We need a control cabinet for our five-axis CNC tool grinder, about 150 a year. It takes in the mains and runs everything: a 9.7 kW spindle (18 A), five axis motors at up to 6 A each, three auxiliary 400 V motors at 5 A each, 110 V valves, the 24 V sensors and the operator's console. Supply is 400 V, 50 Hz, with 10 kA of fault current, and we promise customers 20 kVA. The servo drives and I/O modules should be our own design, because we have to supply spares long after a bought range is dropped. Mid-priced: cost counts, but a standing machine costs the customer more.

It hangs by its back on the grinder, on four pads with M10 bolts from the machine's side, 840 mm apart across and 1180 mm up. The machine frame is open around the pads, with 150 mm of free depth that you can reach into, and all cables go that way. Keep it within 1200 mm wide and 1850 mm high over everything, 360 mm out from the pads when shut, and 250 kg. The aisle is tight, so nothing may swing out more than 650 mm in front of the body, yet access has to open at least 110 degrees.

The shops are up to 35 °C and full of oil mist and grinding dust, so IP54 when shut. The mains switch must work from outside and take a padlock, and the cabinet itself must lock. A fitter has to change one drive from the front with its neighbours still in place. A stop button or an open guard must brake the axes and then take the power off, and one failed relay mustn't defeat that.

The designer's answer:

**What the grinder asks of it**

- Mains: 20 kVA / (1.73 × 400 V) = 29 A in normal work. With everything on at once it is 25 A for the drives, 4.8 A for the control transformer and 3 × 5 A for the auxiliary motors, 44.8 A in all. I wire the inlet in 16 mm² and fuse it at 50 A in the mains switch.
- Heat: I estimate 650 W of losses, and want no more than 40 °C at the drives in a 35 °C shop.
- Weight: 215 to 235 kg, or 2300 N at most, so 580 N of shear on each M10 bolt. Even if all of it sat at the body's front, 260 mm out, the upper pair would share 2300 × 260 / 1180 = 507 N of pull. Even a class 4.6 bolt yields in shear only at 58 mm² × 0.58 × 240 N/mm² = 8.1 kN. The bolts aren't the limit; the 2 mm back wall round their weld nuts has still to be worked out.

**1. Two doors without a post between them**

One door over the 960 mm opening would swing out about 1 m; the aisle allows 650 mm. Two doors reach 546 mm. A centre post would make sealing easy, but the mounting plates are 990 mm wide and must go in aslant through the whole opening, the lower one tilted about 18 degrees (990 × cos 18° = 942 mm).

So the doors seal on each other. The right one shuts first and has a set-back lip with foam on it. The left one shuts over the lip and carries both latches, so one door switch watches both doors. A strip outside covers the slot. Round the opening a 12 mm bulb gasket is squeezed 2.5 mm, or 21%. The hinge pins stand 27 mm in front of the body, and the doors open 127 degrees.

**2. Heat out through the roof, with no shop air let in**

- Filter fans would draw in the mist.
- The walls, about 3.4 m² at 5.5 W/m²K, shed only 94 W at a 5 K difference.
- A heat exchanger would need 650 / 5 = 130 W/K and could never cool below shop air.

That leaves a refrigerating unit: a bought one of 800 W. It is 180 mm deep. On a door it would bring the depth to 476 mm, and on a side wall the width to over 1230 mm. Both break the limits, so it goes on the roof, on two 6 mm angle brackets. Its hood ends at 1655 mm.

**3. Two mounting levels**

The drives stand on a panel 110 mm behind the front. Their heat sinks reach through it into an air shaft along the back wall. Three 120 mm fans lift the shaft's air to the cooler, and a hose returns it cold to the cabinet. With everything on one deep plate, the sinks would blow their heat over the control boards.

A shroud stands 2 mm behind the 60 mm fins, so the air goes between them. It sits on a gasketed hatch in the back wall, through which the fans are changed.

The lower plate lies 240 mm deep, which leaves room for the computer on its base (170 mm), the I/O modules and the 35 × 7.5 mm rails.

**4. Six equal drives on one DC bus**

One bus supply rectifies the mains to 560 V for all drives, so braking energy from one axis feeds the others; what is left over goes to a 40 ohm resistor. The capacitors, in series pairs, add up to 2520 µF and hold about 400 J. They charge through a 47 ohm ceramic resistor made for 1000 J, which a relay then bypasses.

Each drive is 83 mm wide at 85 mm pitch. A single bus bar per pole along the row would have to come off whole to free one drive. I use twelve short copper links instead, 10 × 2 mm, with forked ends. At the forks 11 mm² carries 25 A, or 2.3 A/mm². The screw heads stay 6.4 mm from the earthed front plates. A 6 mm glass-epoxy plate lies between the links and each control board.

**5. Stopping**

The stop button and guard each use two channels. The safety module brakes the axes, then drops relays K4 and K5. Their contacts are in series and cut the main contactor, the valves and the output supply, so if one of the two welds, the other still cuts them. Each drive also has a two-channel pulse inhibit.

**6. Control voltages**

A transformer on EI 192 laminations, 90 mm stack, gives 230 V at 6.6 A and 110 V at 3 A. Flux: 480 / (4.44 × 50 × 300 × 0.00576 m² × 0.96 of iron) = 1.3 T. A switching supply gives 24 V at 17 A, against a load of 14 A.

**How it is made at 150 a year**

- Body, doors and hood: mostly 1.5 and 2 mm DC01, laser cut, folded, welded and powder coated. Press tools wouldn't pay. Shapes stay flat patterns with straight bends.
- Plates: 3 mm galvanised sheet, tapped M5, so devices go on from the front.
- Cases of the drives and the bus supply: 1.5 mm galvanised sheet, spot welded.
- Heat sinks: sawn from 6063 profile, skimmed and tapped.
- Bus links: laser cut copper, tinned, epoxy coated between the forks. Posts: turned from square brass.
- Boards: FR4, with 2 oz copper on the power boards.
- Bought: cooler, fans, power modules, capacitors, breakers, contactors, terminals, isolator, latches, glands, gasket, mainboard, filter and 24 V supply.

**Assembly**

1. Weld and coat the body; weld and coat the doors.
2. Fit glands, shaft fans and brake resistor, then tilt in the lower plate and the drive panel.
3. Fit rails, devices and ducts.
4. Build the drives, bus supply, computer, I/O modules and transformer on the bench, and fit all but the transformer.
5. Fit the bus links and the drives' ribbon cables, then the front plates.
6. Wire, then fit and connect the transformer, which covers the loader's contactor.
7. Snap on the duct lids; fit cooler, hose, hatch, gasket and doors.
8. Test earth, insulation and stop circuit.

**Check against the brief**

| Target | Verdict |
|---|---|
| 1200 mm wide | Met: 1086 mm shut, with the isolator handle |
| 1850 mm high | Met: 1655 mm |
| 360 mm out from the pads | Met: 322 mm over the latch wings |
| 650 mm swing | Met: 546 mm |
| Opens 110 degrees | Met: 127 degrees |
| 250 kg | Estimated 215 to 235 kg; to be weighed |
| Four M10 pads, 840 × 1180 mm | Met for the bolts: 2 × 420 mm and 1240 − 60 = 1180 mm. How large are the pads? The gland plate ends 17 mm from the upper right bolt's axis, and must be narrowed if that pad reaches further |
| 150 mm free behind | Met for the hatch, which needs about 82 mm to come off; the bend of the 21 mm mains cable behind its gland is to be tried |
| Motors and 10 kA | To be tested: the bus gives 560 V × 25 A = 14 kW, which leaves the five axes 14 − 9.7 = 4.3 kW together, less losses, beside the full spindle. Does your grinding cycle need more? Then the bus supply must grow. The breakers are rated 10 kA; for the motor protectors and contactors that has to be confirmed behind the 50 A fuses |
| 20 kVA | To be measured in normal work; missed with all loads at once: 1.73 × 400 V × 44.8 A = 31 kVA. Will you promise that, or may the control hold all six drives, spindle included, to 29 − 4.8 − 15 = 9.2 A, about 5 kW, while the auxiliary motors run? |
| IP54 | To be tested, first where the doors meet |
| 35 °C shop | To be tested |
| Outside switch with padlock, locking doors | Met: padlockable handle on the left wall, two lockable latches |
| One drive out from the front | Met, with at least 1.5 mm between the cases, but the neighbours' front plates come off too; for the spindle drive that includes the bus supply's, whose power terminals must be unwired first |
| Stop with one failed relay | Missed for the main contactor: if it welds, the drives' mains stay on; an auxiliary motor whose contactor welds also runs on. Designed in for K4 and K5, to be validated |
| Own drives and I/O | Own design, but long supply of spares isn't shown: their power modules are bought, and need a second source with the same pins or a stock |
| Middle price | Not costed; parts and hours have to be priced |

Weak spots, all still open:

- The spindle drive's sink may run 54 K above its air (170 W × 0.32 K/W, an estimate), so about 94 °C. Test this first, and work out the chips' temperature from it; above their maker's limit, the drive needs a larger sink or more air.
- One main contactor cuts the drives' mains. If it welds, the pulse inhibit has to hold the motors, and the contactor's feedback contact reports the fault. A second one, for 25 + 15 = 40 A and with a feedback contact as well, must go in series ahead of it and of the auxiliary motors' contactors, dropped by K4 and K5 too; its place has to be found. The control transformer, which feeds its coil, and the phase monitor must branch off before it.
- The bus stays charged after isolating; the safe waiting time has to be measured. A relay that closes as the contactors drop must put a resistor across it, to reach 60 V within 5 s; both have to be sized.
- The loader's contactor can be changed only with the transformer unbolted, and the service socket's breaker sits deep in the gap between a fan and the 24 V supply. The 116 mm opening in the fan's bracket would bare the blades to a hand there, so a second finger guard, with 5.4 mm between its rings, is clamped between fan and bracket. Contactor and breaker must both move to where a fitter reaches them.

The model that follows doesn't have the second main contactor or the bus's discharging relay and resistor yet. Both changes hold up its release, because each keeps a person from harm.

design.py (build123d, millimetres) builds the pieces and their assembly, and ends with product, the parts list, where each made piece names the folder of its shop programs. Its other words: bodies: what moves as one, the first standing still; joins: how the copies of a body hold; joints: a tree, each at 0 in the pose drawn; stops: copies that meet at the end of a range; followers: pushed along until they touch; order: each copy with the way it comes from, and how far; show: about six seconds of the product at work; stands: false if it is held, hung or bolted down; mounted: what a wall, door or bench holds; part_of: the larger machine; yearly: how many are made in a year; spec: the ratings, loads, sizes and flows of such a product; drives: what moves each axis; tools: tool points with their payload; harnesses: wires and cables with their ends, holds and runs, cut to length. Part 1 of 6:

FILE: design.py
import itertools
import math
import string

from build123d import *


# ---- Body: x from its middle, y from its front face, z from its underside
WIDTH, HEIGHT, DEPTH = 1050, 1300, 260
SHEET, CASE_SHEET, PLATE_SHEET = 2, 1.5, 3
WALL_X, BACK_Y, ROOF_Z = WIDTH / 2 - SHEET, DEPTH - SHEET, HEIGHT - SHEET
OPENING_W, OPENING_H, OPENING_R = 960, 1246, 18
RIM_HEIGHT = 24
SEAL_CLIP_W, SEAL_CLIP_H, SEAL_BULB, SEAL_WALL = 9, 14, 12, 1.5
MACHINE_BOLTS = [(x, z) for x in (-420, 420) for z in (60, 1240)]  # M10, to the grinder
STUD_D, STUD_LENGTH, STUD_HOLE, LUG_SEAT = 6, 16, 7, 1  # self-clinching, flush outside
WALL_EARTH, ROOF_EARTH = (35, 175), (-380, 70)
SHELF_X, SHELF_Z, SHELF_FLANGE = (-440, 380), 1150, 30
SHELF_SCREWS = [(x, SHELF_Z + 19) for x in (-233, -30, 173)]  # the drive panel to the shelf's flange
BAFFLE_Z = (800, 1296)  # the air shaft's side walls
HATCH_AT, HATCH_OPENING, HATCH_LAP = (13, 966), (730, 316), 22  # in the back wall, to the fans and the brake resistor
SHROUD_X, SHROUD_Z, SHROUD_BRIM, SHROUD_SHEET, SHROUD_GAP = (-330, 366), (832, 1070), 15, 1, 2  # it drives the air through the fins
RESISTOR_LANE = 26  # the air that is left to the brake resistor, along the back wall
SHELF_FANS = [(x, 185) for x in (-235, 0, 250)]
RESISTOR_AT, RESISTOR_SIZE = (-400, 975), (60, 215, 30)
GLAND_PLATE_AT, GLAND_PLATE_SIZE, GLAND_PLATE_LAP = (123, 1217), (560, 130), 22
ENCODER_GLAND, MOTOR_GLAND = (-18.5, 1235), (12, 1200)  # x from the drive's middle
GLAND_X = -501  # one gland for each cable, in a column beside the lower plate
FIELD_GLANDS, MAINS_GLAND = [(GLAND_X, 330 + 40 * k) for k in range(5)], (GLAND_X + 2, 540)
GUARD_GLAND, SENSOR_GLAND, VALVE_GLAND = ((GLAND_X, 675 + 35 * k) for k in range(3))
CONSOLE_GLANDS, VIDEO_COUPLERS = [(GLAND_X, 164 + 32 * k) for k in range(5)], [(GLAND_X, 85), (GLAND_X, 125)]
GLAND_PLAY, EDGE_BREAK = 0.3, 0.5

# ---- Doors: sizes from the hinge pin
HINGE_X, HINGE_Y, HINGE_Z = 504, -27, (218, 1112)
DOOR_OPEN, DOOR_SWING = 110, 127
DOOR_Z, DOOR_REACH, DOOR_EDGE, DOOR_FACE, DOOR_TIP = (14, 1286), 502, 8, -9, 13
MEETING_Z, MEETING_LIP, MEETING_SEAL = (45, 1255), 11, (8, 5)
SEAL_SQUEEZE = 1.3
COVER_STRIP_Z, COVER_STRIP_FOOT, COVER_STRIP_ANGLE = (20, 1280), 15, 30  # outside, over the slot between the doors
STRIP_SEAL_X, STRIP_SEAL_H = (DOOR_REACH - 8, DOOR_REACH + 16), 5
LEAF_SHEET, LEAF_H, LEAF_ARM, LEAF_FOOT = 2.5, 37, 18.5, (6, 66)
LEAF_SCREWS = [(-4, -26), (-4, 26)]
PIN_D, PIN_BORE, PIN_LENGTH, PIN_CRANK, PIN_BEND, PIN_RADIUS = 6, 6.2, 72, 7, 60, 9
PIN_DROP = 1.1  # the loose pin hangs in the upper knuckle by its crank
KNUCKLE_D, KNUCKLE_H, KNUCKLE_PLAY = 14, 12, 1
STIFFENER_Z, STIFFENER_L, STIFFENER_HAT = (110, 650, 1190), 340, (70, 36, 14)
STIFFENER_X, DOOR_EARTH = 240, (90, 170)
LATCH_X, LATCH_Z, LATCH_D, LATCH_FLATS, LATCH_CAM = 434, (65, 1235), 22, 20, 45
CAM_W, CAM_TAIL, CAM_EDGE, CAM_RAMP = 20, 10, 1.5, 15  # its edges are ramps that draw the door onto the gasket
DOOR_LAMP_AT, DOOR_LAMP = (200, 880), (30, 220, 16)  # at the end of the lead to the right door
DOOR_CLIP, WALL_CLIPS = (95, 1055), {-1: [(20, z) for z in (1080, 935, 790, 645)], 1: [(100, 980), (100, 830)]}  # on the door and both side walls

# ---- Roof cooler
COOLER_X, COOLER_Z, COOLER_W, COOLER_D = 27, 1353, 518, 254
COOLER_H = 302
HOOD_RETURN, CRADLE_FLANGE = 50, 22
HOOD_LIP, LIP_SCREWS = 28, [(-246, 286), (246, 286)]  # over the back panel
HOOD_SCREWS = [(x, z) for x in (-246, 246) for z in (90, 260)]
HOOD_VENT, HOOD_VENT_GRID = (130, 8), (3, 142, 11, 15)
BRACKET_SHEET, BRACKET_FOOT, BRACKET_H = 6, 162, 130
BRACKET_BOLT_X, BRACKET_BOLT_Y, BRACKET_BOLT_Z = 392, 102, 1412
CASSETTE_SIZE, PORT_SEAL = (500, 180, 280), (160, 4)
CASSETTE_X = (COOLER_W - CASSETTE_SIZE[0]) / 2 - SHEET - PORT_SEAL[1] + SEAL_SQUEEZE  # the unit squeezes its port seal
FLOOR_VENT, FLOOR_VENT_PITCH, FLOOR_VENT_Y = (86, 10), 112, -44
CASSETTE_BOLTS = [(k * FLOOR_VENT_PITCH, FLOOR_VENT_Y) for k in range(-2, 3)] + [(k * FLOOR_VENT_PITCH, 70) for k in (-2, 2)]
COLLAR_Y, COLLAR_SIZE, COLLAR_SEAL = 170, (300, 90), 5
HOSE_X, HOSE_Y, HOSE_Z, HOSE_BEND = 438, 140, 1515, 100
HOSE_BORE, HOSE_RIB, HOSE_PITCH, SPIGOT_L = 150, 5, 12, 35

# ---- Plates
PLATE_X, PLATE_Z, PLATE_Y = (-480, 510), (32, 762), 240
PLATE_BOLTS = [(-466, 548), (-466, 100), (-158, 110), (-158, 678), (379, 422), (290, 110)]
POST_D, POST_THREAD, POST_H = 20, 8, BACK_Y - PLATE_Y - PLATE_SHEET
PANEL_X, PANEL_Z, PANEL_Y = (-500, 490), (772, 1262), 110
PANEL_BOLTS = [(-459, 787), (-459, 1235), (398, 787), (398, 1140)]
PANEL_SPARE_HOLES = [(-428, 1001), (-428, 989), (-480, 978), (-480, 966), (-493, 978), (-493, 966), (-490, 796), (-490, 782)]
BEARER_EDGE, BEARER_Z, BEARER_FLANGE = dict(zip((-1, 1), SHELF_X)), (766, 1280), 30
PANEL_RIB_X, PANEL_RIB_Z, PANEL_RIB_DEPTH = (-362, 376), (786, 803), 25  # an angle behind the panel's lower edge
CABLE_WINDOW, CABLE_WINDOW_AT = (60, 66), (-3, 1217)  # behind the top duct
PLATE_EARTHS, PANEL_EARTH = [(8, 602), (74, 602), (-172, 210)], (-371, 794)
MOTOR_EARTHS, PLATE_BOND = [(-472, 735), (-459, 735)], (-446, 735)  # beside the left end of the middle duct
EARTH_WAYS, EARTH_PITCH, EARTH_SPACER, EARTH_SPACER_D = 14, 11, 8, 10
EARTH_BAR = ((EARTH_WAYS + 2) * EARTH_PITCH + 1, 15, 6)
EARTH_BAR_AT = (EARTH_BAR[0] / 2 - 494, 1185)  # its right half lies in the top duct
SCREEN_CLAMP_AT, FEED_CABLE_D = (-407, 809), 13

# ---- Wire ducts: length, width, height; middles
DUCTS = {"Top": (880, 100, 80), "Side": (396, 60, 80), "Middle": (940, 60, 100),
         "Upright": (620, 60, 100), "Bottom": (704, 60, 100), "Short": (288, 40, 100)}
DUCT_AT = {"Top": [(47, 1209)], "Side": [(446, 959)], "Middle": [(32, 727)],
           "Upright": [(-84, 386.5), (178, 386.5)], "Bottom": [(-131, 46)], "Short": [(354, z) for z in (546, 385, 224)]}
DUCT_SCREWS = {"Top": (-400, -230, -9, 161, 400), "Side": (-150, 0, 150), "Middle": (-420, -140, 140, 420),
               "Upright": (-270, 0, 270), "Bottom": (-310, 0, 310), "Short": (-110, 110)}
DUCT_BRANCHES = {"Top": ("Side", -1, 0), "Middle": ("Upright", -1, 0), "Bottom": ("Upright", 1, 0), "Upright": ("Short", -1, 1)}
DUCT_PASSAGE = 12  # in the top duct's back, round what stands on the panel
BROKEN_FINGERS = {"Top": [-120], "Middle": range(-370, -269, 20), "Short": [-80, -40, *range(40, 141, 20)]}  # in the lower wall, over thick wires
DUCT_CLIPS = [(25, -14, 90), (25, 0, -90), (25, 14, -90)]  # they carry the data leads on the floor of the side duct
DUCT_WALL, DUCT_SLOT, DUCT_NECK, DUCT_PITCH, DUCT_SILL, DUCT_HEAD = 2, 8, 3, 20, 12, 12
DUCT_GATE, GATE_SILL = DUCT_PITCH + DUCT_SLOT + 1, DUCT_SILL - 0.5  # where a finger is taken out
LID_WALL, LID_LEG, LID_BARB = 1.5, 8, 0.6
LID_NOTCH = (80, 16)  # the middle duct opens toward the side duct

# ---- Rails, EN 60715 35 x 7.5: kind, left end, height
RAIL_W, RAIL_H, RAIL_SHEET, RAIL_TROUGH, RAIL_SLOT, RAIL_PITCH = 35, 7.5, 1, 27, (15, 5.3), 25
RAIL_LENGTHS = {"Long": 325, "Centre": 180, "Row": 285, "Short": 150}
RAILS = {"power": ("Long", -452, 614), "signal": ("Centre", -48, 636), "supply": ("Row", 212, 626),
         "control": ("Row", 212, 471), "field": ("Row", 212, 308), "main": ("Short", 368, 146)}
POLE, BREAKER_H, NOSE_H, SHOULDER, NOSE = 17.7, 80, 45, 51.5, 67.5
LEVER_PIVOT, LEVER_R, LEVER_THROW = (10, 64), 5, 29.5
STARTER_W, STARTER_PITCH, PROTECTOR_H, PROTECTOR_D, KNOB_AT = 45, 14, 90, 76, (2, -3)
AUX_W, TERMINAL_W, TERMINAL_H, END_STOP_W, RELAY_W = 8.8, 5.2, 48, 8, 27
DEVICE_GAP, LINK_H = 0.1, 13
MOUTH_Z, FRONT_MOUTH_Z, MOUTH_DEPTH = 30, 57, 8  # wire entries of the rail devices
TIER_Y, TIER_MOUTH_Z, TIER_FRONT = -8, 54, 64  # the front tier of a two-tier terminal
COIL_PITCH, COIL_MOUTH = 34, 3.5  # a contactor's coil terminals, over its shoulder
SUPPRESSOR, SUPPRESSOR_AT, SUPPRESSOR_PINS, SUPPRESSOR_PIN = (8, 24, 16), (16, -1), [(0, -8), (0, 8)], (2, 6)
BRIDGES = {"supply": [(0, 3), (3, 3), (6, 5), (11, 6), (17, 2)], "field": [(24, 5), (29, 5)]}  # first terminal and count

# ---- Drives and bus supply: x across, y up, z out of the panel
DRIVE_W, DRIVE_H, MODULE_D, DRIVE_PITCH, DRIVE_Z = 83, 310, 92, 85, 946
DRIVE_X = [-86.5 + k * DRIVE_PITCH for k in range(6)]
SUPPLY_W, SUPPLY_H, SUPPLY_AT = 208, 318, (-233.5, 950)
TAB_LOW, TAB_HIGH, TAB_END, TAB_CHAMFER = 10, 20, 8, 8
END_FLANGE, THUMB_INSET = 14, (7, 8.5)
DRIVE_LIP = 14  # a drive's left wall is a sheet of its own above this
BOARD, BOARD_HOLE = 1.6, {3: 3.2, 4: 4.3}
LOW_STUD, HIGH_STUD = 15, 50
POWER_Z = CASE_SHEET + LOW_STUD
CONTROL_Z = POWER_Z + BOARD + HIGH_STUD
PART_H = 20.6  # from a board to just behind its front plate
SINK_L, SINK_BASE, SINK_FIN, SINK_FIN_H, SINK_PITCH, SINK_TAP = 280, 12, (3, 2), 60, 11, 7.5
DRIVE_SINK_W, SUPPLY_SINK_W, SINK_PLAY = 69, 190, 2
MODULE_SIZE, MODULE_SCREWS, MODULE_EAR = (45, 107), 93, 6
DRIVER_HOLE = 10.5  # in the power boards, over each screw of a module
MODULE_ROWS, MODULE_PIN_PITCH = (41.9, 79.2), 3.81  # between its rows of pins
MODULE_PINS = {"Inverter": ((8, 7, 5, 4, 2, 1, -1, -2, -4, -5, -7, -8), (7, 6, 2, 1, -3, -4)),
               "Rectifier": ((7, 6, 2, 1, -3, -4), ()), "Chopper": ((-6, -7), (8, 7))}  # left and right row, in pitches
CAPACITOR_D, CAPACITOR_H, CAPACITOR_PINS = 35, 40, [(-5, 0), (5, 0)]
RELAY_PINS, CHARGER_PINS = [(-11, -10), (-11, 10), (12, -5), (12, 5)], [(0, -25), (0, 25)]
PIN_HOLE, HEAVY_HOLE, PIN_PLAY, PIN_OUT = 1.6, 2, 0.3, 2.8  # leads of the power parts
DRIVE_STUDS = [(x, y) for x in (-27.5, 27.5) for y in (-128, 75)]
DRIVE_CAPACITORS = [(0, -70), (0, -110)]
DRIVE_EARTHS = [(-29, 170), (-13, 170)]  # studs on the upper tab, for the cabinet's earth and the motor's
DRIVE_BOARD_W, POWER_BOARD_Y, CONTROL_BOARD_H = 74, (-134, 147), 274
DRIVE_SOCKETS = [(15, -18.5, 109), (15, 2, 109), (9, 22.5, 113)]
DRIVE_HOODS = [(0, 2), (0,), (0, 1, 2), (0,), (0,), (0, 2)]  # which sockets are plugged
DRIVE_LAMPS = [(-29, 122), (-32.5, 18), (31.5, -74), (31.5, -81), (31.5, -88)]
DRIVE_DISPLAY, DISPLAY_SIZE, DRIVE_SWITCH, SWITCH_SIZE = (-15, -89), (10, 14), (-3, -89.5), (9, 7)
RIBBON_Z, RIBBON_NOTCH, DRIVE_RIBBON_X, SUPPLY_RIBBON_X = 840, (36, 16), (-27, 15), 90  # from module to module
RIBBON = ["+24V"] * 4 + ["GND"] * 4 + ["BUS_P", "BUS_N", "SPEED_P", "SPEED_N", "CHAIN", "ENABLE_A", "GND", "ENABLE_B"]
DRIVE_LINK, SUPPLY_LINK = (-30, 100), (90, 70)  # between the two boards
MOTOR_PLUG_X, MOTOR_PLUG, MOTOR_PITCH = 8, (31, 25, 12), 7.62
END_VENT = (4, 36)
BUS_Z, BUS_BAR, BUS_TOP, BUS_GAP = (974, 993), (10, 2), 76, 8
BUS_STAGGER, BUS_INSULATOR, FORK_PLAY = (0, 12), 6, 0.5  # x of the minus and the plus post; the plate under the links
SUPPLY_POST_X, SUPPLY_FIXING_X = (SUPPLY_W - DRIVE_W) / 2, 95
SUPPLY_STUDS = [(18, -70), (18, 100), (88, -133), (88, 100), (-88, -133), (-88, 100)]
SUPPLY_MODULES = [(-45, 40), (45, 40)]
SUPPLY_CAPACITORS = [(x, y) for x in (-55, -15) for y in (-109, -69, -29)]
SUPPLY_RELAY, RELAY_SIZE, SUPPLY_RESISTOR, CHARGER_SIZE = (50, 112), (33, 38, 36), (-40, 40), (14, 60, 14)
SUPPLY_BOARD_W, SUPPLY_CONTROL_X = 198, (10, 100)
SUPPLY_LAMP, SUPPLY_RESET, SUPPLY_DISPLAY, BUTTON_SIZE = (95, 15), (90, -48), (75, -75), (6, 6)
SUPPLY_SOCKETS = [(15, 67, 121, 90), (9, 74, -107, 180)]
SUPPLY_HEADERS = [(6, 25, -121, 0), (2, 50, -98, 90), (2, 50, -129, 90)]
BARRIERS, BARRIER_SIZE, BARRIER_PITCH = [(-52, 122, 0), (-85, -52, -90)], (92, 32, 21), 15
BARRIER_FLOOR, BARRIER_WALL = 10, 2
POST_SQUARE, POST_KEYWAY = 8, 8.15  # posts and pillars are square, and their insulators take the screwdriver's torque
POST_SPIGOT, POST_HOLE, POST_TAP, POST_PASSAGE = (5, 1.4), 5.1, 10, 15  # soldered into the power boards
BARRIER_SCREWS, COVER_SHEET = [(-40, 10), (40, -10)], 2
BARRIER_FIXINGS, BARRIER_COUNTERBORE = [(x, -y) for x, y in BARRIER_SCREWS], (6, 4.5)
SUPPLY_FAN_AT = (49, 46)
CLIP_AT, CLIPS = (61, -148), {"Cable clip": (6, 5), "Earth clip": (7.5, 6)}  # bore, and the height of its axis; behind its cable
DSUB = {9: (30.8, 17, 25), 15: (39.2, 25.3, 33.3)}  # IEC 60807-3: flange, shell, screw centres
DSUB_W, DSUB_SHELL_W, DSUB_SHELL_H, HOOD_W, HOOD_H, HOOD_EXIT = 12.5, 8, 8, 15, 38, 29
VIDEO_TAIL, TAIL_D, TAIL_BEND = 135, 5.5, 18
# Leads that turn behind their plug: how far out, how far aside, which way; the ferrite's diameter and length
TAILS = {"Network plug with ferrite": (40, 82, 0, 18, 40), "Video plug with bent tail": (74, 56, 140, 18, 32)}
LINK_WAYS, LINK_PITCH, LINK_SOCKET_H = 8, 2.54, 8.5  # two rows, from board to board
HEADER_PITCH, HEADER_W, PLUG_W, PLUG_H = 5.08, 9, 14, 14
FILTER_AT, FILTER_SIZE, FILTER_PITCH = (-365, 991), (46, 220, 85), 14
FILTER_SCREWS = [(0, -136), (0, 136)]
FILTER_EARTH, FILTER_BOSS = (13, 136), (10, 9)
JACK_POST, PLUG_ENTRY = (5, 5), 5.5  # flats and height; how far a D-sub shell enters its plug

# ---- Computer
BASE_AT, BASE_SIZE, BASE_FLANGE = (-331.5, 317), (256, 358, 100), 20
BASE_SCREWS = [(x, y) for x in (-85, 85) for y in (-191, 191)]
GROMMET_AT, GROMMET_HOLE, BASE_EARTH = (-110, 159), 24, (-99, 55)
FEED_GROMMET = (-90, 30)  # in the base's lower wall
COMPUTER_AT, COMPUTER_SIZE, COMPUTER_FLANGE = (13.5, -3), (200, 302, 70), 16
COVER_SCREWS = [(-90, 109), (-90, -8), (-90, -125), (90, 124), (90, 1), (90, -122)]
SUNK_HEAD, COUNTERSINK = 5, 5.1  # M3 with a small head, for sheet
VENT, VENT_PITCH, VENT_GRID, VENT_BLANK = 5.5, 8, (19, 32), (68, 12, 112)
COMPUTER_STUD, BOARD_X = 15, 10
MAINBOARD_Y, MAINBOARD, CARD_Y, CARD = 55, (170, 170), -90, (170, 100)
ITX_HOLES = [(10.16, 6.35), (33.02, 163.83), (165.1, 6.35), (165.1, 163.83)]  # mini-ITX: C, F, H and J, from the ports' edge and the slot's
MAINBOARD_STUDS = [(MAINBOARD[0] / 2 - x, MAINBOARD[1] / 2 - y) for x, y in ITX_HOLES]
APERTURE, APERTURE_Y, APERTURE_DROP = (158.75, 44.45), -8.25, 2.24  # ATX port aperture: from the board's middle and its underside
CARD_STUDS = [(x, y) for x in (-78, 66) for y in (-43, 43)]
DISK_X, DISK_SIZE, DISK_SCREWS = -12, (100, 70, 7), [(x, y) for x in (-38.3, 38.3) for y in (-30.9, 30.9)]  # SFF-8201
USB_Y, NETWORK_Y, PORT_Z, VIDEO_Y, POWER_PLUG_Y = (115, 93, 68, 51), (14, -3), 42, -87, 120
FERRITE = (14, 5, 28)  # diameter, bore, length
FERRITE_AT, FERRITE_WAY, FERRITE_LEAD = (73, 28, -14), (1, 2, -1), 51  # from its USB socket; the lead between it and the plug
SQUARE_FERRITE = (16, 7, 24)  # flats, bore, length
SQUARE_FERRITE_AT, SQUARE_FERRITE_TILT, SQUARE_FERRITE_LEAD = (0, 45, 24), 20, 26  # from the plug of its encoder lead
POWER_PLUG, INLET_SCREWS, INLET_DEPTH = (20, 10), [(-16, 0), (16, 0)], 14
MAINBOARD_SOCKETS, SOCKET_ROW = {"power": (-50, 8, 8.5), "disk": (-15, 18, 8), "video": (25, 20, 6)}, -79  # x and mouth
VIDEO_RIBBON = ["RED", "GND", "GREEN", "GND", "BLUE", "GND", "HSYNC", "GND", "VSYNC", "GND", "SDA", "SCL"]
CARD_INLET, CARD_SOCKET_ROW, SOCKET_H = (48, -30), 42, 9  # the carrier's sockets face those of the mainboard
COMPUTER_SUPPLY_AT, COMPUTER_SUPPLY = (-385, 330), (82, 150, 43)
BATTERY_AT, BATTERY, STRAP_W, STRAP_FOOT = (-270, 310), (35, 178, 61), 16, 20
BATTERY_TABS, STRAP_EAR = [(13.5, 77), (13.5, 57)], (60, 18)
SPLITTER_AT, SPLITTER, SPLITTER_PORTS = (-412, 78), (48, 96, 20), [(1, -29), (1, 8), (-1, -22)]
MODEM_AT, MODEM, MODEM_PORTS = (-198, 197), (92, 80, 22), (-20, 16)  # it lies on the bottom duct

# ---- Input-output and safety modules
IO_X, IO_Z, IO_SIZE = (9.5, 80), 338.5, (58, 455, 80)
IO_TAB, IO_FIXING, IO_FLANGE, IO_SKIRT = 251, 242.5, 47, 47
IO_SIDE_SCREWS = [(y, 40) for y in (-205, 0, 205)]
IO_STUDS, IO_BOARD = [(x, y) for x in (-20.5, 20.5) for y in (-190, 10, 190)], (50, 424)
IO_LOW_STUD, IO_HIGH_STUD, IO_LINK = 14, 40, (-9, -196)
IO_BOARD_Z = IO_LOW_STUD + BOARD + IO_HIGH_STUD
IO_HEADERS = [[(18, x, 160 - 97 * k, 0) for x in (-10, 7.5) for k in range(4)],
              [(18, x, 18 - 97 * k, 0) for x in (-10, 7.5) for k in range(2)] + [(6, 11, 86, 0)]]
SAFETY_SOCKETS = [(9, 9, 196, 0), (9, 9, 159, 0), (9, 9, 122, 0), (9, -8.5, 122, 180)]
SAFETY_LAMPS = [(x, y) for x in (4.5, 10, 15.5) for y in (-162, -169)]
SAFETY_FUSE, IO_NETWORK, IO_EARTH = (-11, 86), (9, -187), [(0, 216), (-12, 216)]

# ---- Transformer, EI 192
TRANSFORMER_AT, CORE, STACK, CORE_LIFT = (335, 90), 192, 90, 4
TONGUE, LIMB, WINDOW_H = CORE / 3, CORE / 6, CORE / 2
COIL_Z = CORE_LIFT + LIMB
CORE_BOLTS = [(x, z) for x in (-80, 80) for z in (CORE_LIFT + LIMB / 2, COIL_Z + WINDOW_H + LIMB / 2)]
FRAME_SHEET, FRAME_H, FRAME_FOOT, FRAME_TOP = 2.5, 172, 30, 24
FOOT_STUDS, CORE_EARTH = [(x, y) for x in (-55, 55) for y in (-67, 67)], (-78, 108)
TOP_SCREWS, TOP_Y = [(x, y) for x in (-70, 70) for y in (-33, 33)], (-80, 47)
BOBBIN_PLAY, CHEEK = 0.5, 2
END_MARGIN, LEAD_HOLE = 6, 3.5  # at both ends of both windings: 13 of creepage over the barrier, 8 to the core
COIL_BUILD = {"tube": (0, 2), "primary": (2, 13), "barrier": (13, 14), "secondary": (14, 26), "wrap": (26, 27), "cheek": (2, 28)}
COIL_LEADS, COIL_LEAD_PITCH = {"primary": (5, -22), "secondary": (8, 14)}, 5  # count, x of their middle
WINDINGS = {"primary": (300, 1.4, 480, 4.8), "secondary": (247, 1.7, 383, 6.6)}  # turns, wire, volts over all sections, amps; 1.3 T
TAP_X, TAP_W, TAP_COLOURS = -38, 6.5, "OGGGGOOGGOOGGE"

# ---- Units on the walls: y and z of their middles
FAN_AT, FAN_BRACKET_X, FAN_BRACKET_Y, FAN_BRACKET_Z = (78, 618), 412, (14, 185), (553, 686, 722)
FAN_BRACKET_STUDS, FAN_LEG_Y = [(50, 708), (168, 708)], 139
FANS = {120: (105, 115.6, 54, 4.3), 80: (71.5, 76.5, 36, 3.4)}  # hole centres, bore, hub, holes
FAN_T, FAN_FLANGE, FAN_STRUT, FAN_BLADES, GUARD_WIRE = 25, 4, 3.5, 7, 1.6
LOW_SUPPLY_AT, LOW_SUPPLY = (89, 569), (98, 148, 50)
MONITOR_AT, MONITOR = (60, 350), (65, 58, 48)
SOCKET_AT, SOCKET = (66, 1058), (68, 107, 68)
ISOLATOR_AT, ISOLATOR, ISOLATOR_SCREWS = (135, 694), (70, 98, 55), [(-24, 24), (24, -24)]
LUG, LUG_SHEET = 11, 2  # fixing lugs of the bought units
DOOR_SWITCH_X, DOOR_SWITCH_Z, DOOR_SWITCH_Y, DOOR_SWITCH = -149, 1245, 4, (28, 30, 22)
SWITCH_BRACKET_W, SWITCH_STUD_Y, SWITCH_SCREWS = 34, 19, [(-9, -9), (9, -9)]
PLUNGER_Y, PLUNGER_SPAN, PLUNGER_TRAVEL = 8, (7, 43), 6

CLEAR = {3: 3.4, 4: 4.5, 5: 5.5, 6: 6.6, 8: 9, 10: 11}  # ISO 273
PITCH = {3: 0.5, 4: 0.7, 5: 0.8, 6: 1, 8: 1.25, 10: 1.5, 16: 1.5, 20: 1.5, 22: 1.5, 32: 1.5}
CLINCH = {3: (4.2, 6.3, 1.5), 4: (5.4, 7.9, 2), 5: (6.4, 8.7, 2), 6: (8.7, 11, 4)}  # self-clinching nuts: hole, body, height
CUT, MIDDLE = Mode.SUBTRACT, [(0, 0)]


# ======== Features. A sketch lies across the axis "along"; its two coordinates are the other axes, in the order x, y, z.

def across(along, at):
    return {"x": Plane.YZ.offset(at), "y": Plane.XZ.offset(-at), "z": Plane.XY.offset(at)}[along]


def pull(sketch, span, along, mode, at=MIDDLE):
    """Extrudes the sketch over the span, and patterns it at the given places."""
    plane = across(along, 0)
    feature = extrude(sketch.sketch, amount=span[1] - span[0], dir=[float(along == a) for a in "xyz"], mode=Mode.PRIVATE)
    with Locations(*[plane.from_local_coords(tuple(p)) for p in at]):
        add(feature, mode=mode)


def about(size, middle=0):
    return middle - size / 2, middle + size / 2


def grid(nx, dx, ny=1, dy=0, at=(0, 0)):
    return [(at[0] + (i - (nx - 1) / 2) * dx, at[1] + (j - (ny - 1) / 2) * dy) for i in range(nx) for j in range(ny)]


def shifted(points, by):
    return [(p[0] + by[0], p[1] + by[1]) for p in points]


def pad(w, h, span, at=MIDDLE, r=0, along="z", mode=Mode.ADD):
    """Extruded rectangles, with corners of radius r."""
    with BuildSketch(across(along, span[0])) as sketch:
        if 2 * r >= min(w, h):
            SlotOverall(max(w, h), min(w, h), rotation=90 * (h > w))
        elif r:
            RectangleRounded(w, h, r)
        else:
            Rectangle(w, h)
    pull(sketch, span, along, mode, at)


def pocket(w, h, span, at=MIDDLE, r=0, along="z"):
    pad(w, h, span, at, r, along, CUT)


def block(x, y, z, mode=Mode.ADD):
    pad(abs(x[1] - x[0]), abs(y[1] - y[0]), z, [(sum(x) / 2, sum(y) / 2)], mode=mode)


def boss(d, span, at=MIDDLE, along="z", mode=Mode.ADD):
    with BuildSketch(across(along, span[0])) as sketch:
        Circle(d / 2)
    pull(sketch, span, along, mode, at)


def holes(d, span, at=MIDDLE, along="z"):
    boss(d, span, at, along, CUT)


def perforate(builder, opening, span, at, along="z"):
    """A field of small openings over the span, as inner wires of the wall's faces; where the wall is thicker they are blind."""
    planes, faces = [across(along, s) for s in span], builder.faces()
    spots = [Pos(across(along, 0).from_local_coords(p)) for p in at]
    lining = [Face.extrude(edge, planes[1].origin - planes[0].origin) for edge in (planes[0] * opening).edges()]
    for plane in planes:
        wall = next((f for f in faces if f.area > len(at) and f.distance_to(plane.from_local_coords(at[0])) < 1e-4), None)
        if wall:
            faces[faces.index(wall)] = Face(wall.outer_wire(), [*wall.inner_wires(), *(spot * (plane * opening) for spot in spots)])
        else:
            lining.append(Face(plane * opening))
    add(Solid(Shell([*faces, *(spot * face for spot in spots for face in lining)])), clean=False, mode=Mode.REPLACE)


def hexagon(flats, span, mode=Mode.ADD):
    with BuildSketch(across("z", span[0])) as sketch:
        RegularPolygon(flats / 2, 6, major_radius=False)
    pull(sketch, span, "z", mode)


def prism(points, span, along="z", mode=Mode.ADD, radii=()):
    """An extruded outline; radii round its corners, one for each point."""
    with BuildSketch(across(along, span[0])) as sketch:
        with BuildLine():
            Polyline(*points, close=True)
        make_face()
        for r in set(radii) - {0}:
            corners = [p for p, radius in zip(points, radii) if radius == r]
            fillet([v for v in sketch.vertices() if any(math.dist((v.X, v.Y), p) < 1e-4 for p in corners)], r)
    pull(sketch, span, along, mode)


def folded(points, t, span, along, side=1, r=None):
    """Bent sheet: one face follows the points, and the metal lies to their left (side -1: right). Inside radius r, or t."""
    r, face = r or t, [Vector(*p) for p in points]
    ways = [(b - a).normalized() for a, b in zip(face, face[1:])]
    normals = [Vector(-w.Y, w.X) * side for w in ways]
    mitres = [normals[0], *((a + b) / (1 + a.dot(b)) for a, b in zip(normals, normals[1:])), normals[-1]]
    other = [p + m * t for p, m in zip(face, mitres)]
    outside = [a.cross(b).Z * side > 0 for a, b in zip(ways, ways[1:])]
    radii = [0, *(r + t * o for o in outside), 0, 0, *(r + t * (not o) for o in outside[::-1]), 0]
    prism([(p.X, p.Y) for p in face + other[::-1]], span, along, radii=radii)


def channel(w, back, tips, t, span, along):
    """A U of sheet, w wide outside, with the outside of its back and its tips at the given heights."""
    folded([(-w / 2, tips), (-w / 2, back), (w / 2, back), (w / 2, tips)], t, span, along, 1 if tips > back else -1)


def hat(brim, crown, h, t, span, along):
    """A hat of sheet on its brim: widths and height outside."""
    a, b = brim / 2, crown / 2
    folded([(a, t), (b, t), (b, h), (-b, h), (-b, t), (-a, t)], t, span, along)


def make_ring(outer, bore, height):
    with BuildPart() as ring:
        boss(outer, (0, height))
        holes(bore, (0, height))
    return ring.part


def make_bush(outer, bore, height):
    with BuildPart() as bush:
        boss(outer, (0, height))
        chamfer(bush.edges().sort_by(Axis.Z)[-1], EDGE_BREAK)
        holes(bore, (0, height))
    return bush.part


def fan_holes(size, at=(0, 0)):
    return grid(2, FANS[size][0], 2, FANS[size][0], at)


def lug_places(size, at=(0, 0)):
    return grid(1, 0, 2, size[1] + 2 * LUG, at)


# ======== Body

LEFT_STUDS = [WALL_EARTH, *lug_places(SOCKET, SOCKET_AT)]
RIGHT_STUDS = [WALL_EARTH, *lug_places(LOW_SUPPLY, LOW_SUPPLY_AT), *lug_places(MONITOR, MONITOR_AT), *FAN_BRACKET_STUDS]
BACK_STUDS, ROOF_STUDS = lug_places(RESISTOR_SIZE, RESISTOR_AT), [ROOF_EARTH, (DOOR_SWITCH_X, SWITCH_STUD_Y)]
GLAND_PLATE_SCREWS = grid(5, (GLAND_PLATE_SIZE[0] - GLAND_PLATE_LAP) / 4, 2, GLAND_PLATE_SIZE[1] - GLAND_PLATE_LAP)
COUPLER_SCREWS = grid(1, 0, 2, DSUB[9][2])
HATCH_SIZE = [size + 2 * HATCH_LAP for size in HATCH_OPENING]
HATCH_SCREWS = grid(6, (HATCH_OPENING[0] + HATCH_LAP) / 5, 2, HATCH_OPENING[1] + HATCH_LAP) + grid(2, HATCH_OPENING[0] + HATCH_LAP)
GLAND_WINDOW = [size - 2 * GLAND_PLATE_LAP for size in GLAND_PLATE_SIZE]
BACK_NUTS = shifted(GLAND_PLATE_SCREWS, GLAND_PLATE_AT) + shifted(HATCH_SCREWS, HATCH_AT)
ENCODER_GLANDS = [(x + ENCODER_GLAND[0], ENCODER_GLAND[1]) for x in DRIVE_X] + [(DRIVE_X[2] + MOTOR_GLAND[0], ENCODER_GLAND[1])]
MOTOR_GLANDS = [(x + MOTOR_GLAND[0], MOTOR_GLAND[1]) for x in DRIVE_X]
CABLE_WINDOWS = [(x + CABLE_WINDOW_AT[0], CABLE_WINDOW_AT[1]) for x in DRIVE_X]
ROOF_BOLTS = grid(2, 2 * BRACKET_BOLT_X, 2, 2 * BRACKET_BOLT_Y, (COOLER_X, DEPTH / 2))  # their nuts take eye bolts M8 for lifting
HINGE_SCREWS = [(s * (HINGE_X + x), h + z) for s in (-1, 1) for h in HINGE_Z for x, z in LEAF_SCREWS]


def make_shell():
    a, b, back, left = OPENING_W / 2, WIDTH / 2, (BACK_Y, DEPTH), (-WIDTH / 2, -WALL_X)
    with BuildPart() as shell:
        folded([(a, 0), (b, 0), (b, DEPTH), (-b, DEPTH), (-b, 0), (-a, 0)], SHEET, (0, HEIGHT), "z")
        holes(CLINCH[5][0], (0, SHEET), HINGE_SCREWS, "y")
        holes(CLEAR[10], back, MACHINE_BOLTS, "y")
        pocket(*GLAND_WINDOW, back, [GLAND_PLATE_AT], 6, "y")
        pocket(*HATCH_OPENING, back, [HATCH_AT], 6, "y")
        holes(CLINCH[5][0], back, BACK_NUTS, "y")
        pocket(DSUB_SHELL_W + 1, DSUB[9][1] + 0.5, back, VIDEO_COUPLERS, 2, "y")  # D-sub shell size 1
        holes(CLEAR[3], back, [p for at in VIDEO_COUPLERS for p in shifted(COUPLER_SCREWS, at)], "y")
        holes(16 + GLAND_PLAY, back, [*CONSOLE_GLANDS, GUARD_GLAND, VALVE_GLAND], "y")  # gland hole M16
        holes(20 + GLAND_PLAY, back, [*FIELD_GLANDS, SENSOR_GLAND], "y")  # gland hole M20
        holes(32 + GLAND_PLAY, back, [MAINS_GLAND], "y")  # gland hole M32
        holes(STUD_D, left, LEFT_STUDS, "x")
        holes(STUD_D, (WALL_X, b), RIGHT_STUDS, "x")
        holes(STUD_D, back, BACK_STUDS, "y")
        holes(12, left, [ISOLATOR_AT], "x")
        holes(CLEAR[4], left, shifted(ISOLATOR_SCREWS, ISOLATOR_AT), "x")
    return shell.part


def deck(inward):
    """Roof or floor, its outer face on z = 0; the front flange closes the corners of the opening."""
    sill, sheet = (HEIGHT - OPENING_H) / 2, (0, inward * SHEET)
    pad(2 * WALL_X, BACK_Y - SHEET, sheet, [(0, DEPTH / 2)], SHEET)
    block(about(OPENING_W + 2 * SHEET), (0, 3 * SHEET), sheet, CUT)
    folded([(0, inward * (sill + OPENING_R / 2)), (0, 0), (4 * SHEET, 0)], SHEET, about(OPENING_W), "x", inward)
    pocket(OPENING_W, OPENING_H, (0, SHEET), [(0, inward * HEIGHT / 2)], OPENING_R, "y")


def make_floor():
    with BuildPart() as floor:
        deck(1)
        holes(STUD_D, (0, SHEET), shifted(FOOT_STUDS, TRANSFORMER_AT))
    return floor.part


def make_roof():
    with BuildPart() as roof:
        deck(-1)
        holes(STUD_D, (-SHEET, 0), ROOF_STUDS)
        holes(CLEAR[8], (-SHEET, 0), ROOF_BOLTS)
        holes(HOSE_BORE - 2 * SHEET, (-SHEET, 0), [(HOSE_X, HOSE_Y)])
        pocket(COLLAR_SIZE[0] - 2 * SHEET, COLLAR_SIZE[1] - 2 * SHEET, (-SHEET, 0), [(COOLER_X, COLLAR_Y)], SHEET)
    return roof.part


def make_rim_side():
    with BuildPart() as rim:
        block((-SHEET / 2, SHEET / 2), (-RIM_HEIGHT, SHEET), about(OPENING_H - 4 * OPENING_R))
    return rim.part


def make_rim_end():
    a, leg = OPENING_W / 2, 2 * OPENING_R
    with BuildPart() as rim:
        folded([(-a, leg), (-a, 0), (a, 0), (a, leg)], SHEET, (-RIM_HEIGHT, SHEET), "y", r=OPENING_R - SHEET)
    return rim.part


def make_door_gasket():
    with BuildPart() as gasket:
        with BuildSketch(Plane.XZ, mode=Mode.PRIVATE) as loop:
            RectangleRounded(OPENING_W - SHEET, OPENING_H - SHEET, OPENING_R - SHEET / 2)
        with BuildSketch(Plane(((OPENING_W - SHEET) / 2, -RIM_HEIGHT, 0))):
            with Locations((0, (SEAL_CLIP_H - SEAL_WALL) / 2)):
                Rectangle(SEAL_CLIP_W, SEAL_CLIP_H + SEAL_WALL)
            with Locations((0, -(SEAL_BULB + 1) / 2)):
                Circle(SEAL_BULB / 2)
                Circle(SEAL_BULB / 2 - SEAL_WALL, mode=CUT)
            with Locations((0, SEAL_CLIP_H / 2)):
                Rectangle(SHEET, SEAL_CLIP_H, mode=CUT)
        sweep(path=loop.sketch.wire())
    return gasket.part


def make_bearer(side):
    mine = lambda points: [p for p in points if side * (p[0] - BEARER_EDGE[side]) > 0]
    with BuildPart() as bearer:
        folded([(BEARER_EDGE[side], 0), (side * WALL_X, 0), (side * WALL_X, BEARER_FLANGE)], PLATE_SHEET, BEARER_Z, "z", side)
        holes(CLEAR[8], (0, PLATE_SHEET), mine(PANEL_BOLTS + PANEL_TAPS), "y")
    return bearer.part


def make_left_bearer():
    return make_bearer(-1)


def make_right_bearer():
    return make_bearer(1)


def make_fan_shelf():
    front = PANEL_Y + PLATE_SHEET
    with BuildPart() as shelf:
        folded([(front, SHELF_FLANGE), (front, 0), (BACK_Y, 0)], SHEET, SHELF_X, "x")
        holes(CLINCH[5][0], (front, front + SHEET), shifted(SHELF_SCREWS, (0, -SHELF_Z)), "y")
        holes(FANS[120][1], (0, SHEET), SHELF_FANS)
        holes(4, (0, SHEET), [p for fan in SHELF_FANS for p in fan_holes(120, fan)])
    return shelf.part


def make_air_baffle():
    with BuildPart() as baffle:
        block(about(SHEET), (PANEL_Y + 2 * PLATE_SHEET, BACK_Y), BAFFLE_Z)
    return baffle.part


def make_lane_plate():
    with BuildPart() as plate:
        block((SHELF_X[0], SHROUD_X[0] - SHROUD_GAP), (PANEL_Y + 2 * PLATE_SHEET, BACK_Y - RESISTOR_LANE), (0, SHEET))
    return plate.part


def make_service_hatch():
    with BuildPart() as hatch:
        pad(*HATCH_SIZE, (0, SHEET), r=6)
        holes(CLEAR[5], (0, SHEET), HATCH_SCREWS)
    return hatch.part


def make_hatch_gasket():
    blank = make_service_hatch()
    with BuildPart() as gasket:
        add(blank)
        pocket(*HATCH_OPENING, (0, SHEET), r=6)
    return gasket.part


def make_fin_shroud():
    crown, fin_tips = SHROUD_Z[1] - SHROUD_Z[0], PANEL_Y + SINK_BASE + SINK_FIN_H
    with BuildPart() as shroud:
        hat(crown + 2 * SHROUD_BRIM, crown, DEPTH + SHEET - fin_tips - SHROUD_GAP, SHROUD_SHEET, SHROUD_X, "x")
    return shroud.part


def make_plate_post():
    return make_bush(POST_D, POST_THREAD, POST_H)


def make_gland_plate():
    origin = [-v for v in GLAND_PLATE_AT]
    with BuildPart() as plate:
        pad(*GLAND_PLATE_SIZE, (0, SHEET), r=6)
        holes(CLEAR[5], (0, SHEET), GLAND_PLATE_SCREWS)
        holes(16 + GLAND_PLAY, (0, SHEET), shifted(ENCODER_GLANDS, origin))  # gland hole M16
        holes(20 + GLAND_PLAY, (0, SHEET), shifted(MOTOR_GLANDS, origin))  # gland hole M20
    return plate.part


def make_gland_plate_gasket():
    with BuildPart() as gasket:
        pad(*GLAND_PLATE_SIZE, (0, SHEET), r=6)
        pocket(*GLAND_WINDOW, (0, SHEET), r=6)
        holes(CLEAR[5], (0, SHEET), GLAND_PLATE_SCREWS)
    return gasket.part


def make_lower_plate():
    sheet = (-PLATE_SHEET, 0)
    with BuildPart() as plate:
        block(PLATE_X, PLATE_Z, sheet)
        fillet(plate.edges().filter_by(Axis.Z), 12)
        holes(CLEAR[8], sheet, PLATE_BOLTS)
        holes(5, sheet, PLATE_TAPS)
    return plate.part


def make_drive_panel():
    sheet = (-PLATE_SHEET, 0)
    with BuildPart() as panel:
        block(PANEL_X, PANEL_Z, sheet)
        fillet(panel.edges().filter_by(Axis.Z), 5)
        pocket(DRIVE_SINK_W + 2 * SINK_PLAY, SINK_L + 2 * SINK_PLAY, sheet, [(x, DRIVE_Z) for x in DRIVE_X], 2)
        pocket(SUPPLY_SINK_W + 2 * SINK_PLAY, SINK_L + 2 * SINK_PLAY, sheet, [SUPPLY_AT], 2)
        pocket(CABLE_WINDOW[0] + 4, CABLE_WINDOW[1] + 4, sheet, CABLE_WINDOWS, 10)
        holes(CLEAR[8], sheet, PANEL_BOLTS)
        holes(CLEAR[5], sheet, SHELF_SCREWS)
        holes(5, sheet, PANEL_TAPS)
        holes(4.2, sheet, PANEL_SPARE_HOLES)
    return panel.part


def make_panel_rib():
    low, high = PANEL_RIB_Z
    with BuildPart() as rib:
        folded([(0, high), (0, low), (PANEL_RIB_DEPTH, low)], PLATE_SHEET, PANEL_RIB_X, "x")
    return rib.part


# ======== Doors, drawn shut about their hinge pins; side is -1 for the left one

MEETING_Y = DOOR_TIP + MEETING_SEAL[1] - SEAL_SQUEEZE


def door_pan(side, meeting_edge):
    bend, skin, (low, high) = 2 * SHEET, (DOOR_FACE, DOOR_FACE + SHEET), DOOR_Z
    far, near = -side * (DOOR_REACH - bend), side * (DOOR_EDGE - bend)
    folded([(DOOR_TIP, high), (DOOR_FACE, high), (DOOR_FACE, low), (DOOR_TIP, low)], SHEET, (far, near), "x")
    folded([(far, DOOR_FACE), (side * DOOR_EDGE, DOOR_FACE), (side * DOOR_EDGE, DOOR_TIP)], SHEET, (low + bend, high - bend), "z", side)
    folded([(0, DOOR_FACE), (-side * DOOR_REACH, DOOR_FACE), *meeting_edge], SHEET, MEETING_Z, "z", -side)
    for z in ((low + bend + SHEET, MEETING_Z[0] - SHEET), (MEETING_Z[1] + SHEET, high - bend - SHEET)):
        block((far, -side * (DOOR_REACH + 1)), skin, z)  # the skin runs on over the gasket
    holes(STUD_D, skin, [(-side * DOOR_EARTH[0], DOOR_EARTH[1])], "y")


def latch_profile(play, span, at=MIDDLE, along="z", mode=Mode.ADD):
    with BuildSketch(across(along, span[0])) as sketch:
        Circle((LATCH_D + play) / 2)
        Rectangle(LATCH_FLATS + play, 2 * LATCH_D, mode=Mode.INTERSECT)
    pull(sketch, span, along, mode, at)


def make_left_door():
    """It shuts last and opens first, so that the door switch behind it watches both doors."""
    with BuildPart() as door:
        door_pan(-1, [(DOOR_REACH, DOOR_TIP)])
        latch_profile(0.3, (DOOR_FACE, DOOR_FACE + SHEET), [(LATCH_X, z) for z in LATCH_Z], "y", CUT)
    return door.part


def make_right_door():
    with BuildPart() as door:
        door_pan(1, [(-DOOR_REACH, MEETING_Y), (-DOOR_REACH - MEETING_LIP, MEETING_Y)])
        holes(STUD_D, (DOOR_FACE, DOOR_FACE + SHEET), [(-x, z) for x, z in lug_places(DOOR_LAMP, DOOR_LAMP_AT)], "y")
    return door.part


def make_cover_strip():
    near, far = STRIP_SEAL_X
    heel, crown = near - STRIP_SEAL_H / math.tan(math.radians(COVER_STRIP_ANGLE)) - 1, DOOR_FACE - STRIP_SEAL_H
    with BuildPart() as cover:
        folded([(heel - COVER_STRIP_FOOT, DOOR_FACE), (heel, DOOR_FACE), (near - 1, crown), (far + 1, crown)], CASE_SHEET, COVER_STRIP_Z, "z", -1)
    return cover.part


def strip_seal_section():
    """The step fills the slot between the doors' skins down to the gasket; beyond the slot the right door squeezes it flat."""
    (near, far), step, crown = STRIP_SEAL_X, DOOR_REACH + 1, DOOR_FACE - STRIP_SEAL_H
    return [(near, crown), (far, crown), (far, DOOR_FACE + SHEET), (step, DOOR_FACE + SHEET), (step, DOOR_FACE), (near, DOOR_FACE)]


def make_strip_seal():
    with BuildPart() as seal:
        prism(strip_seal_section(), COVER_STRIP_Z)
    return seal.part


def make_door_stiffener():
    with BuildPart() as stiffener:
        hat(*STIFFENER_HAT, CASE_SHEET, about(STIFFENER_L), "x")
    return stiffener.part


def make_meeting_seal():
    with BuildPart() as seal:
        block((0, MEETING_SEAL[0]), (-MEETING_SEAL[1], 0), MEETING_Z)
    return seal.part


def make_hinge_leaf():
    curl, foot = PIN_BORE / 2 + LEAF_SHEET, (-HINGE_Y - LEAF_SHEET, -HINGE_Y)
    with BuildPart() as leaf:
        with BuildSketch(Plane.YZ):
            with Locations((LEAF_SHEET / 2 - curl, 0)):
                Rectangle(LEAF_SHEET, LEAF_H)
        revolve(axis=Axis.Z, revolution_arc=285)
        folded([(LEAF_FOOT[0], -HINGE_Y), (-LEAF_ARM, -HINGE_Y), (-LEAF_ARM, -curl), (0, -curl)], LEAF_SHEET, about(LEAF_H), "z")
        block((2.5 * LEAF_SHEET - LEAF_ARM, LEAF_FOOT[0]), foot, about(LEAF_FOOT[1]))
        holes(CLEAR[5], foot, LEAF_SCREWS, "y")
    return leaf.part


KNUCKLE_FLAT = DOOR_EDGE - SHEET


def make_hinge_knuckle():
    with BuildPart() as knuckle:
        add(make_bush(KNUCKLE_D, PIN_BORE, KNUCKLE_H))
        block((KNUCKLE_FLAT, KNUCKLE_D), about(KNUCKLE_D), (0, KNUCKLE_H), CUT)  # it is welded to the door's flange on this flat
    return knuckle.part


def make_hinge_pin():
    with BuildPart() as pin:
        with BuildLine(Plane.XZ):
            shank = Line((0, -PIN_LENGTH), (0, 0))
            bend = JernArc(shank @ 1, shank % 1, PIN_RADIUS, PIN_BEND)
            Line(bend @ 1, bend @ 1 + (bend % 1) * PIN_CRANK)
        with BuildSketch(Plane.XY.offset(-PIN_LENGTH)):
            Circle(PIN_D / 2)
        sweep()
    return pin.part


LATCH_GRIP = SHEET - HINGE_Y - DOOR_FACE  # from the door's face to the back of the body's flange


def make_latch_housing():
    with BuildPart() as housing:
        boss(28, (0, 5))
        chamfer(housing.edges().sort_by(Axis.Z)[-1], 1.5)
        latch_profile(0, (0.2 - LATCH_GRIP, 0))
        block((-7, 0), (0, 7), (5, 7))  # quarter-turn stop
        holes(12.1, (-LATCH_GRIP, 7))
    return housing.part


def make_latch_wing():
    with BuildPart() as wing:
        pad(42, 7, (8, 26), r=3.5)
        boss(24, (7.2, 11))
        block((-8, 8), (-8, 0), (5.1, 7.2))
        boss(12, (-LATCH_GRIP, 8))
        pad(8, 8, (-LATCH_GRIP - 2.8, -LATCH_GRIP))
        holes(6, (-LATCH_GRIP - 3, -LATCH_GRIP + 12))
    return wing.part


def make_latch_cam(ramps=True):
    edge, ramp = CAM_W / 2, (PLATE_SHEET - CAM_EDGE) / math.tan(math.radians(CAM_RAMP))
    with BuildPart() as cam:
        pad(LATCH_CAM + CAM_TAIL, CAM_W, (-PLATE_SHEET, 0), [((LATCH_CAM - CAM_TAIL) / 2, 0)], 6)
        for s in (-1, 1) if ramps else ():
            prism([(s * edge, 0), (s * edge, CAM_EDGE - PLATE_SHEET), (s * (edge - ramp), 0)], (-CAM_TAIL, LATCH_CAM), "x", CUT)
        pocket(8.2, 8.2, (-PLATE_SHEET, 0))
    return cam.part


# ======== Roof cooler: from the middle of the hood's underside

CRADLE_FLOOR = CASE_SHEET + SHEET
COLLAR_H = COOLER_Z + CASE_SHEET - COLLAR_SEAL - HEIGHT
SIDE_PORT = [(HOSE_Y - DEPTH / 2, HOSE_Z - COOLER_Z)]
FLOOR_PORT, FLOOR_VENTS = [(0, COLLAR_Y - DEPTH / 2)], grid(4, FLOOR_VENT_PITCH, at=(0, FLOOR_VENT_Y))

def make_cooler_bracket(hose_notch=False):
    with BuildPart() as bracket:
        folded([(0, BRACKET_H), (0, 0), (BRACKET_FOOT, 0)], BRACKET_SHEET, about(COOLER_D), "y")
        holes(CLEAR[8], (0, BRACKET_SHEET), grid(1, 0, 2, 2 * BRACKET_BOLT_Y, (BRACKET_BOLT_X - COOLER_W / 2, 0)))
        holes(CLEAR[6], (0, BRACKET_SHEET), grid(2, 2 * BRACKET_BOLT_Y, at=(0, BRACKET_BOLT_Z - HEIGHT)), "x")
        if hose_notch:
            holes(HOSE_BORE + 4 * HOSE_RIB, (0, BRACKET_SHEET), [(HOSE_X - COOLER_X - COOLER_W / 2, HOSE_Y - DEPTH / 2)])
    return bracket.part


def make_left_cooler_bracket():
    return make_cooler_bracket()


def make_right_cooler_bracket():
    return make_cooler_bracket(hose_notch=True)


def make_cooler_cradle():
    a, b, top = COOLER_W / 2, COOLER_D / 2 - CASE_SHEET, COOLER_H - 2 * CASE_SHEET
    with BuildPart() as cradle:
        channel(COOLER_W, CASE_SHEET, top, SHEET, about(2 * b - 4 * SHEET), "y")
        for s in (-1, 1):
            tip = s * (a - CRADLE_FLANGE)
            folded([(tip, -b), (s * a, -b), (s * a, b), (tip, b)], SHEET, (CASE_SHEET + 2 * SHEET, top), "z", s)
        holes(CLINCH[5][0], about(COOLER_D), HOOD_SCREWS, "y")
        holes(CLINCH[5][0], (0, COOLER_D), LIP_SCREWS, "y")
        holes(CLINCH[6][0], about(COOLER_W), grid(2, 2 * BRACKET_BOLT_Y, at=(0, BRACKET_BOLT_Z - COOLER_Z)), "x")
        holes(HOSE_BORE - 2 * SHEET, (a - SHEET, a), SIDE_PORT, "x")
        pocket(COLLAR_SIZE[0] - 16, COLLAR_SIZE[1] - 16, (0, CRADLE_FLOOR), FLOOR_PORT, 4)
        pocket(*FLOOR_VENT, (0, CRADLE_FLOOR), FLOOR_VENTS, 2)
        holes(CLEAR[6], (0, CRADLE_FLOOR), CASSETTE_BOLTS)
    return cradle.part


def cooler_louvres(wall):
    holes(CLEAR[5], wall, HOOD_SCREWS, "y")
    pocket(*HOOD_VENT, wall, grid(*HOOD_VENT_GRID, (0, 0.6 * COOLER_H)), HOOD_VENT[1], "y")


def make_cooler_hood():
    b = COOLER_D / 2
    with BuildPart() as hood:
        folded([(b, COOLER_H - HOOD_LIP), (b, COOLER_H), (-b, COOLER_H), (-b, 0), (HOOD_RETURN - b, 0)], CASE_SHEET, about(COOLER_W - 2), "x")
        holes(CLEAR[5], (0, b), LIP_SCREWS, "y")
        cooler_louvres((-b, 0))
    return hood.part


def make_cooler_back():
    b = COOLER_D / 2
    with BuildPart() as back:
        folded([(b - HOOD_RETURN / 2, 0), (b, 0), (b, COOLER_H - HOOD_LIP - 1)], CASE_SHEET, about(COOLER_W - 2), "x")
        cooler_louvres((0, b))
    return back.part


def make_cooling_unit():
    w, d, h = CASSETTE_SIZE
    with BuildPart() as unit:
        pad(w, d, (CRADLE_FLOOR, CRADLE_FLOOR + h), [(CASSETTE_X, 0)])
        chamfer(unit.edges().filter_by(Axis.Y), 4)
        pocket(COLLAR_SIZE[0] - 16, COLLAR_SIZE[1] - 16, (0, 30), FLOOR_PORT, 4)
        holes(HOSE_BORE - 10, (w / 2 - 20, w), SIDE_PORT, "x")
        for face in ((-d / 2, 6 - d / 2), (d / 2 - 6, d / 2)):
            pocket(18, 170, face, grid(18, 24, at=(0, 0.6 * COOLER_H)), along="y")  # condenser grilles
        pocket(*FLOOR_VENT, (0, CRADLE_FLOOR + 6), FLOOR_VENTS, 2)
        holes(6, (0, CRADLE_FLOOR + 16), CASSETTE_BOLTS)
    return unit.part


def make_air_collar():
    a, b = COLLAR_SIZE[0] / 2, COLLAR_SIZE[1] / 2
    with BuildPart() as half:
        channel(2 * a, b, 0, SHEET, (0, COLLAR_H), "z")
    return half.part


def make_collar_seal():
    with BuildPart() as seal:
        pad(COLLAR_SIZE[0] + 12, COLLAR_SIZE[1] + 12, (0, COLLAR_SEAL), r=8)
        pocket(COLLAR_SIZE[0] - 16, COLLAR_SIZE[1] - 16, (0, COLLAR_SEAL), r=4)
    return seal.part
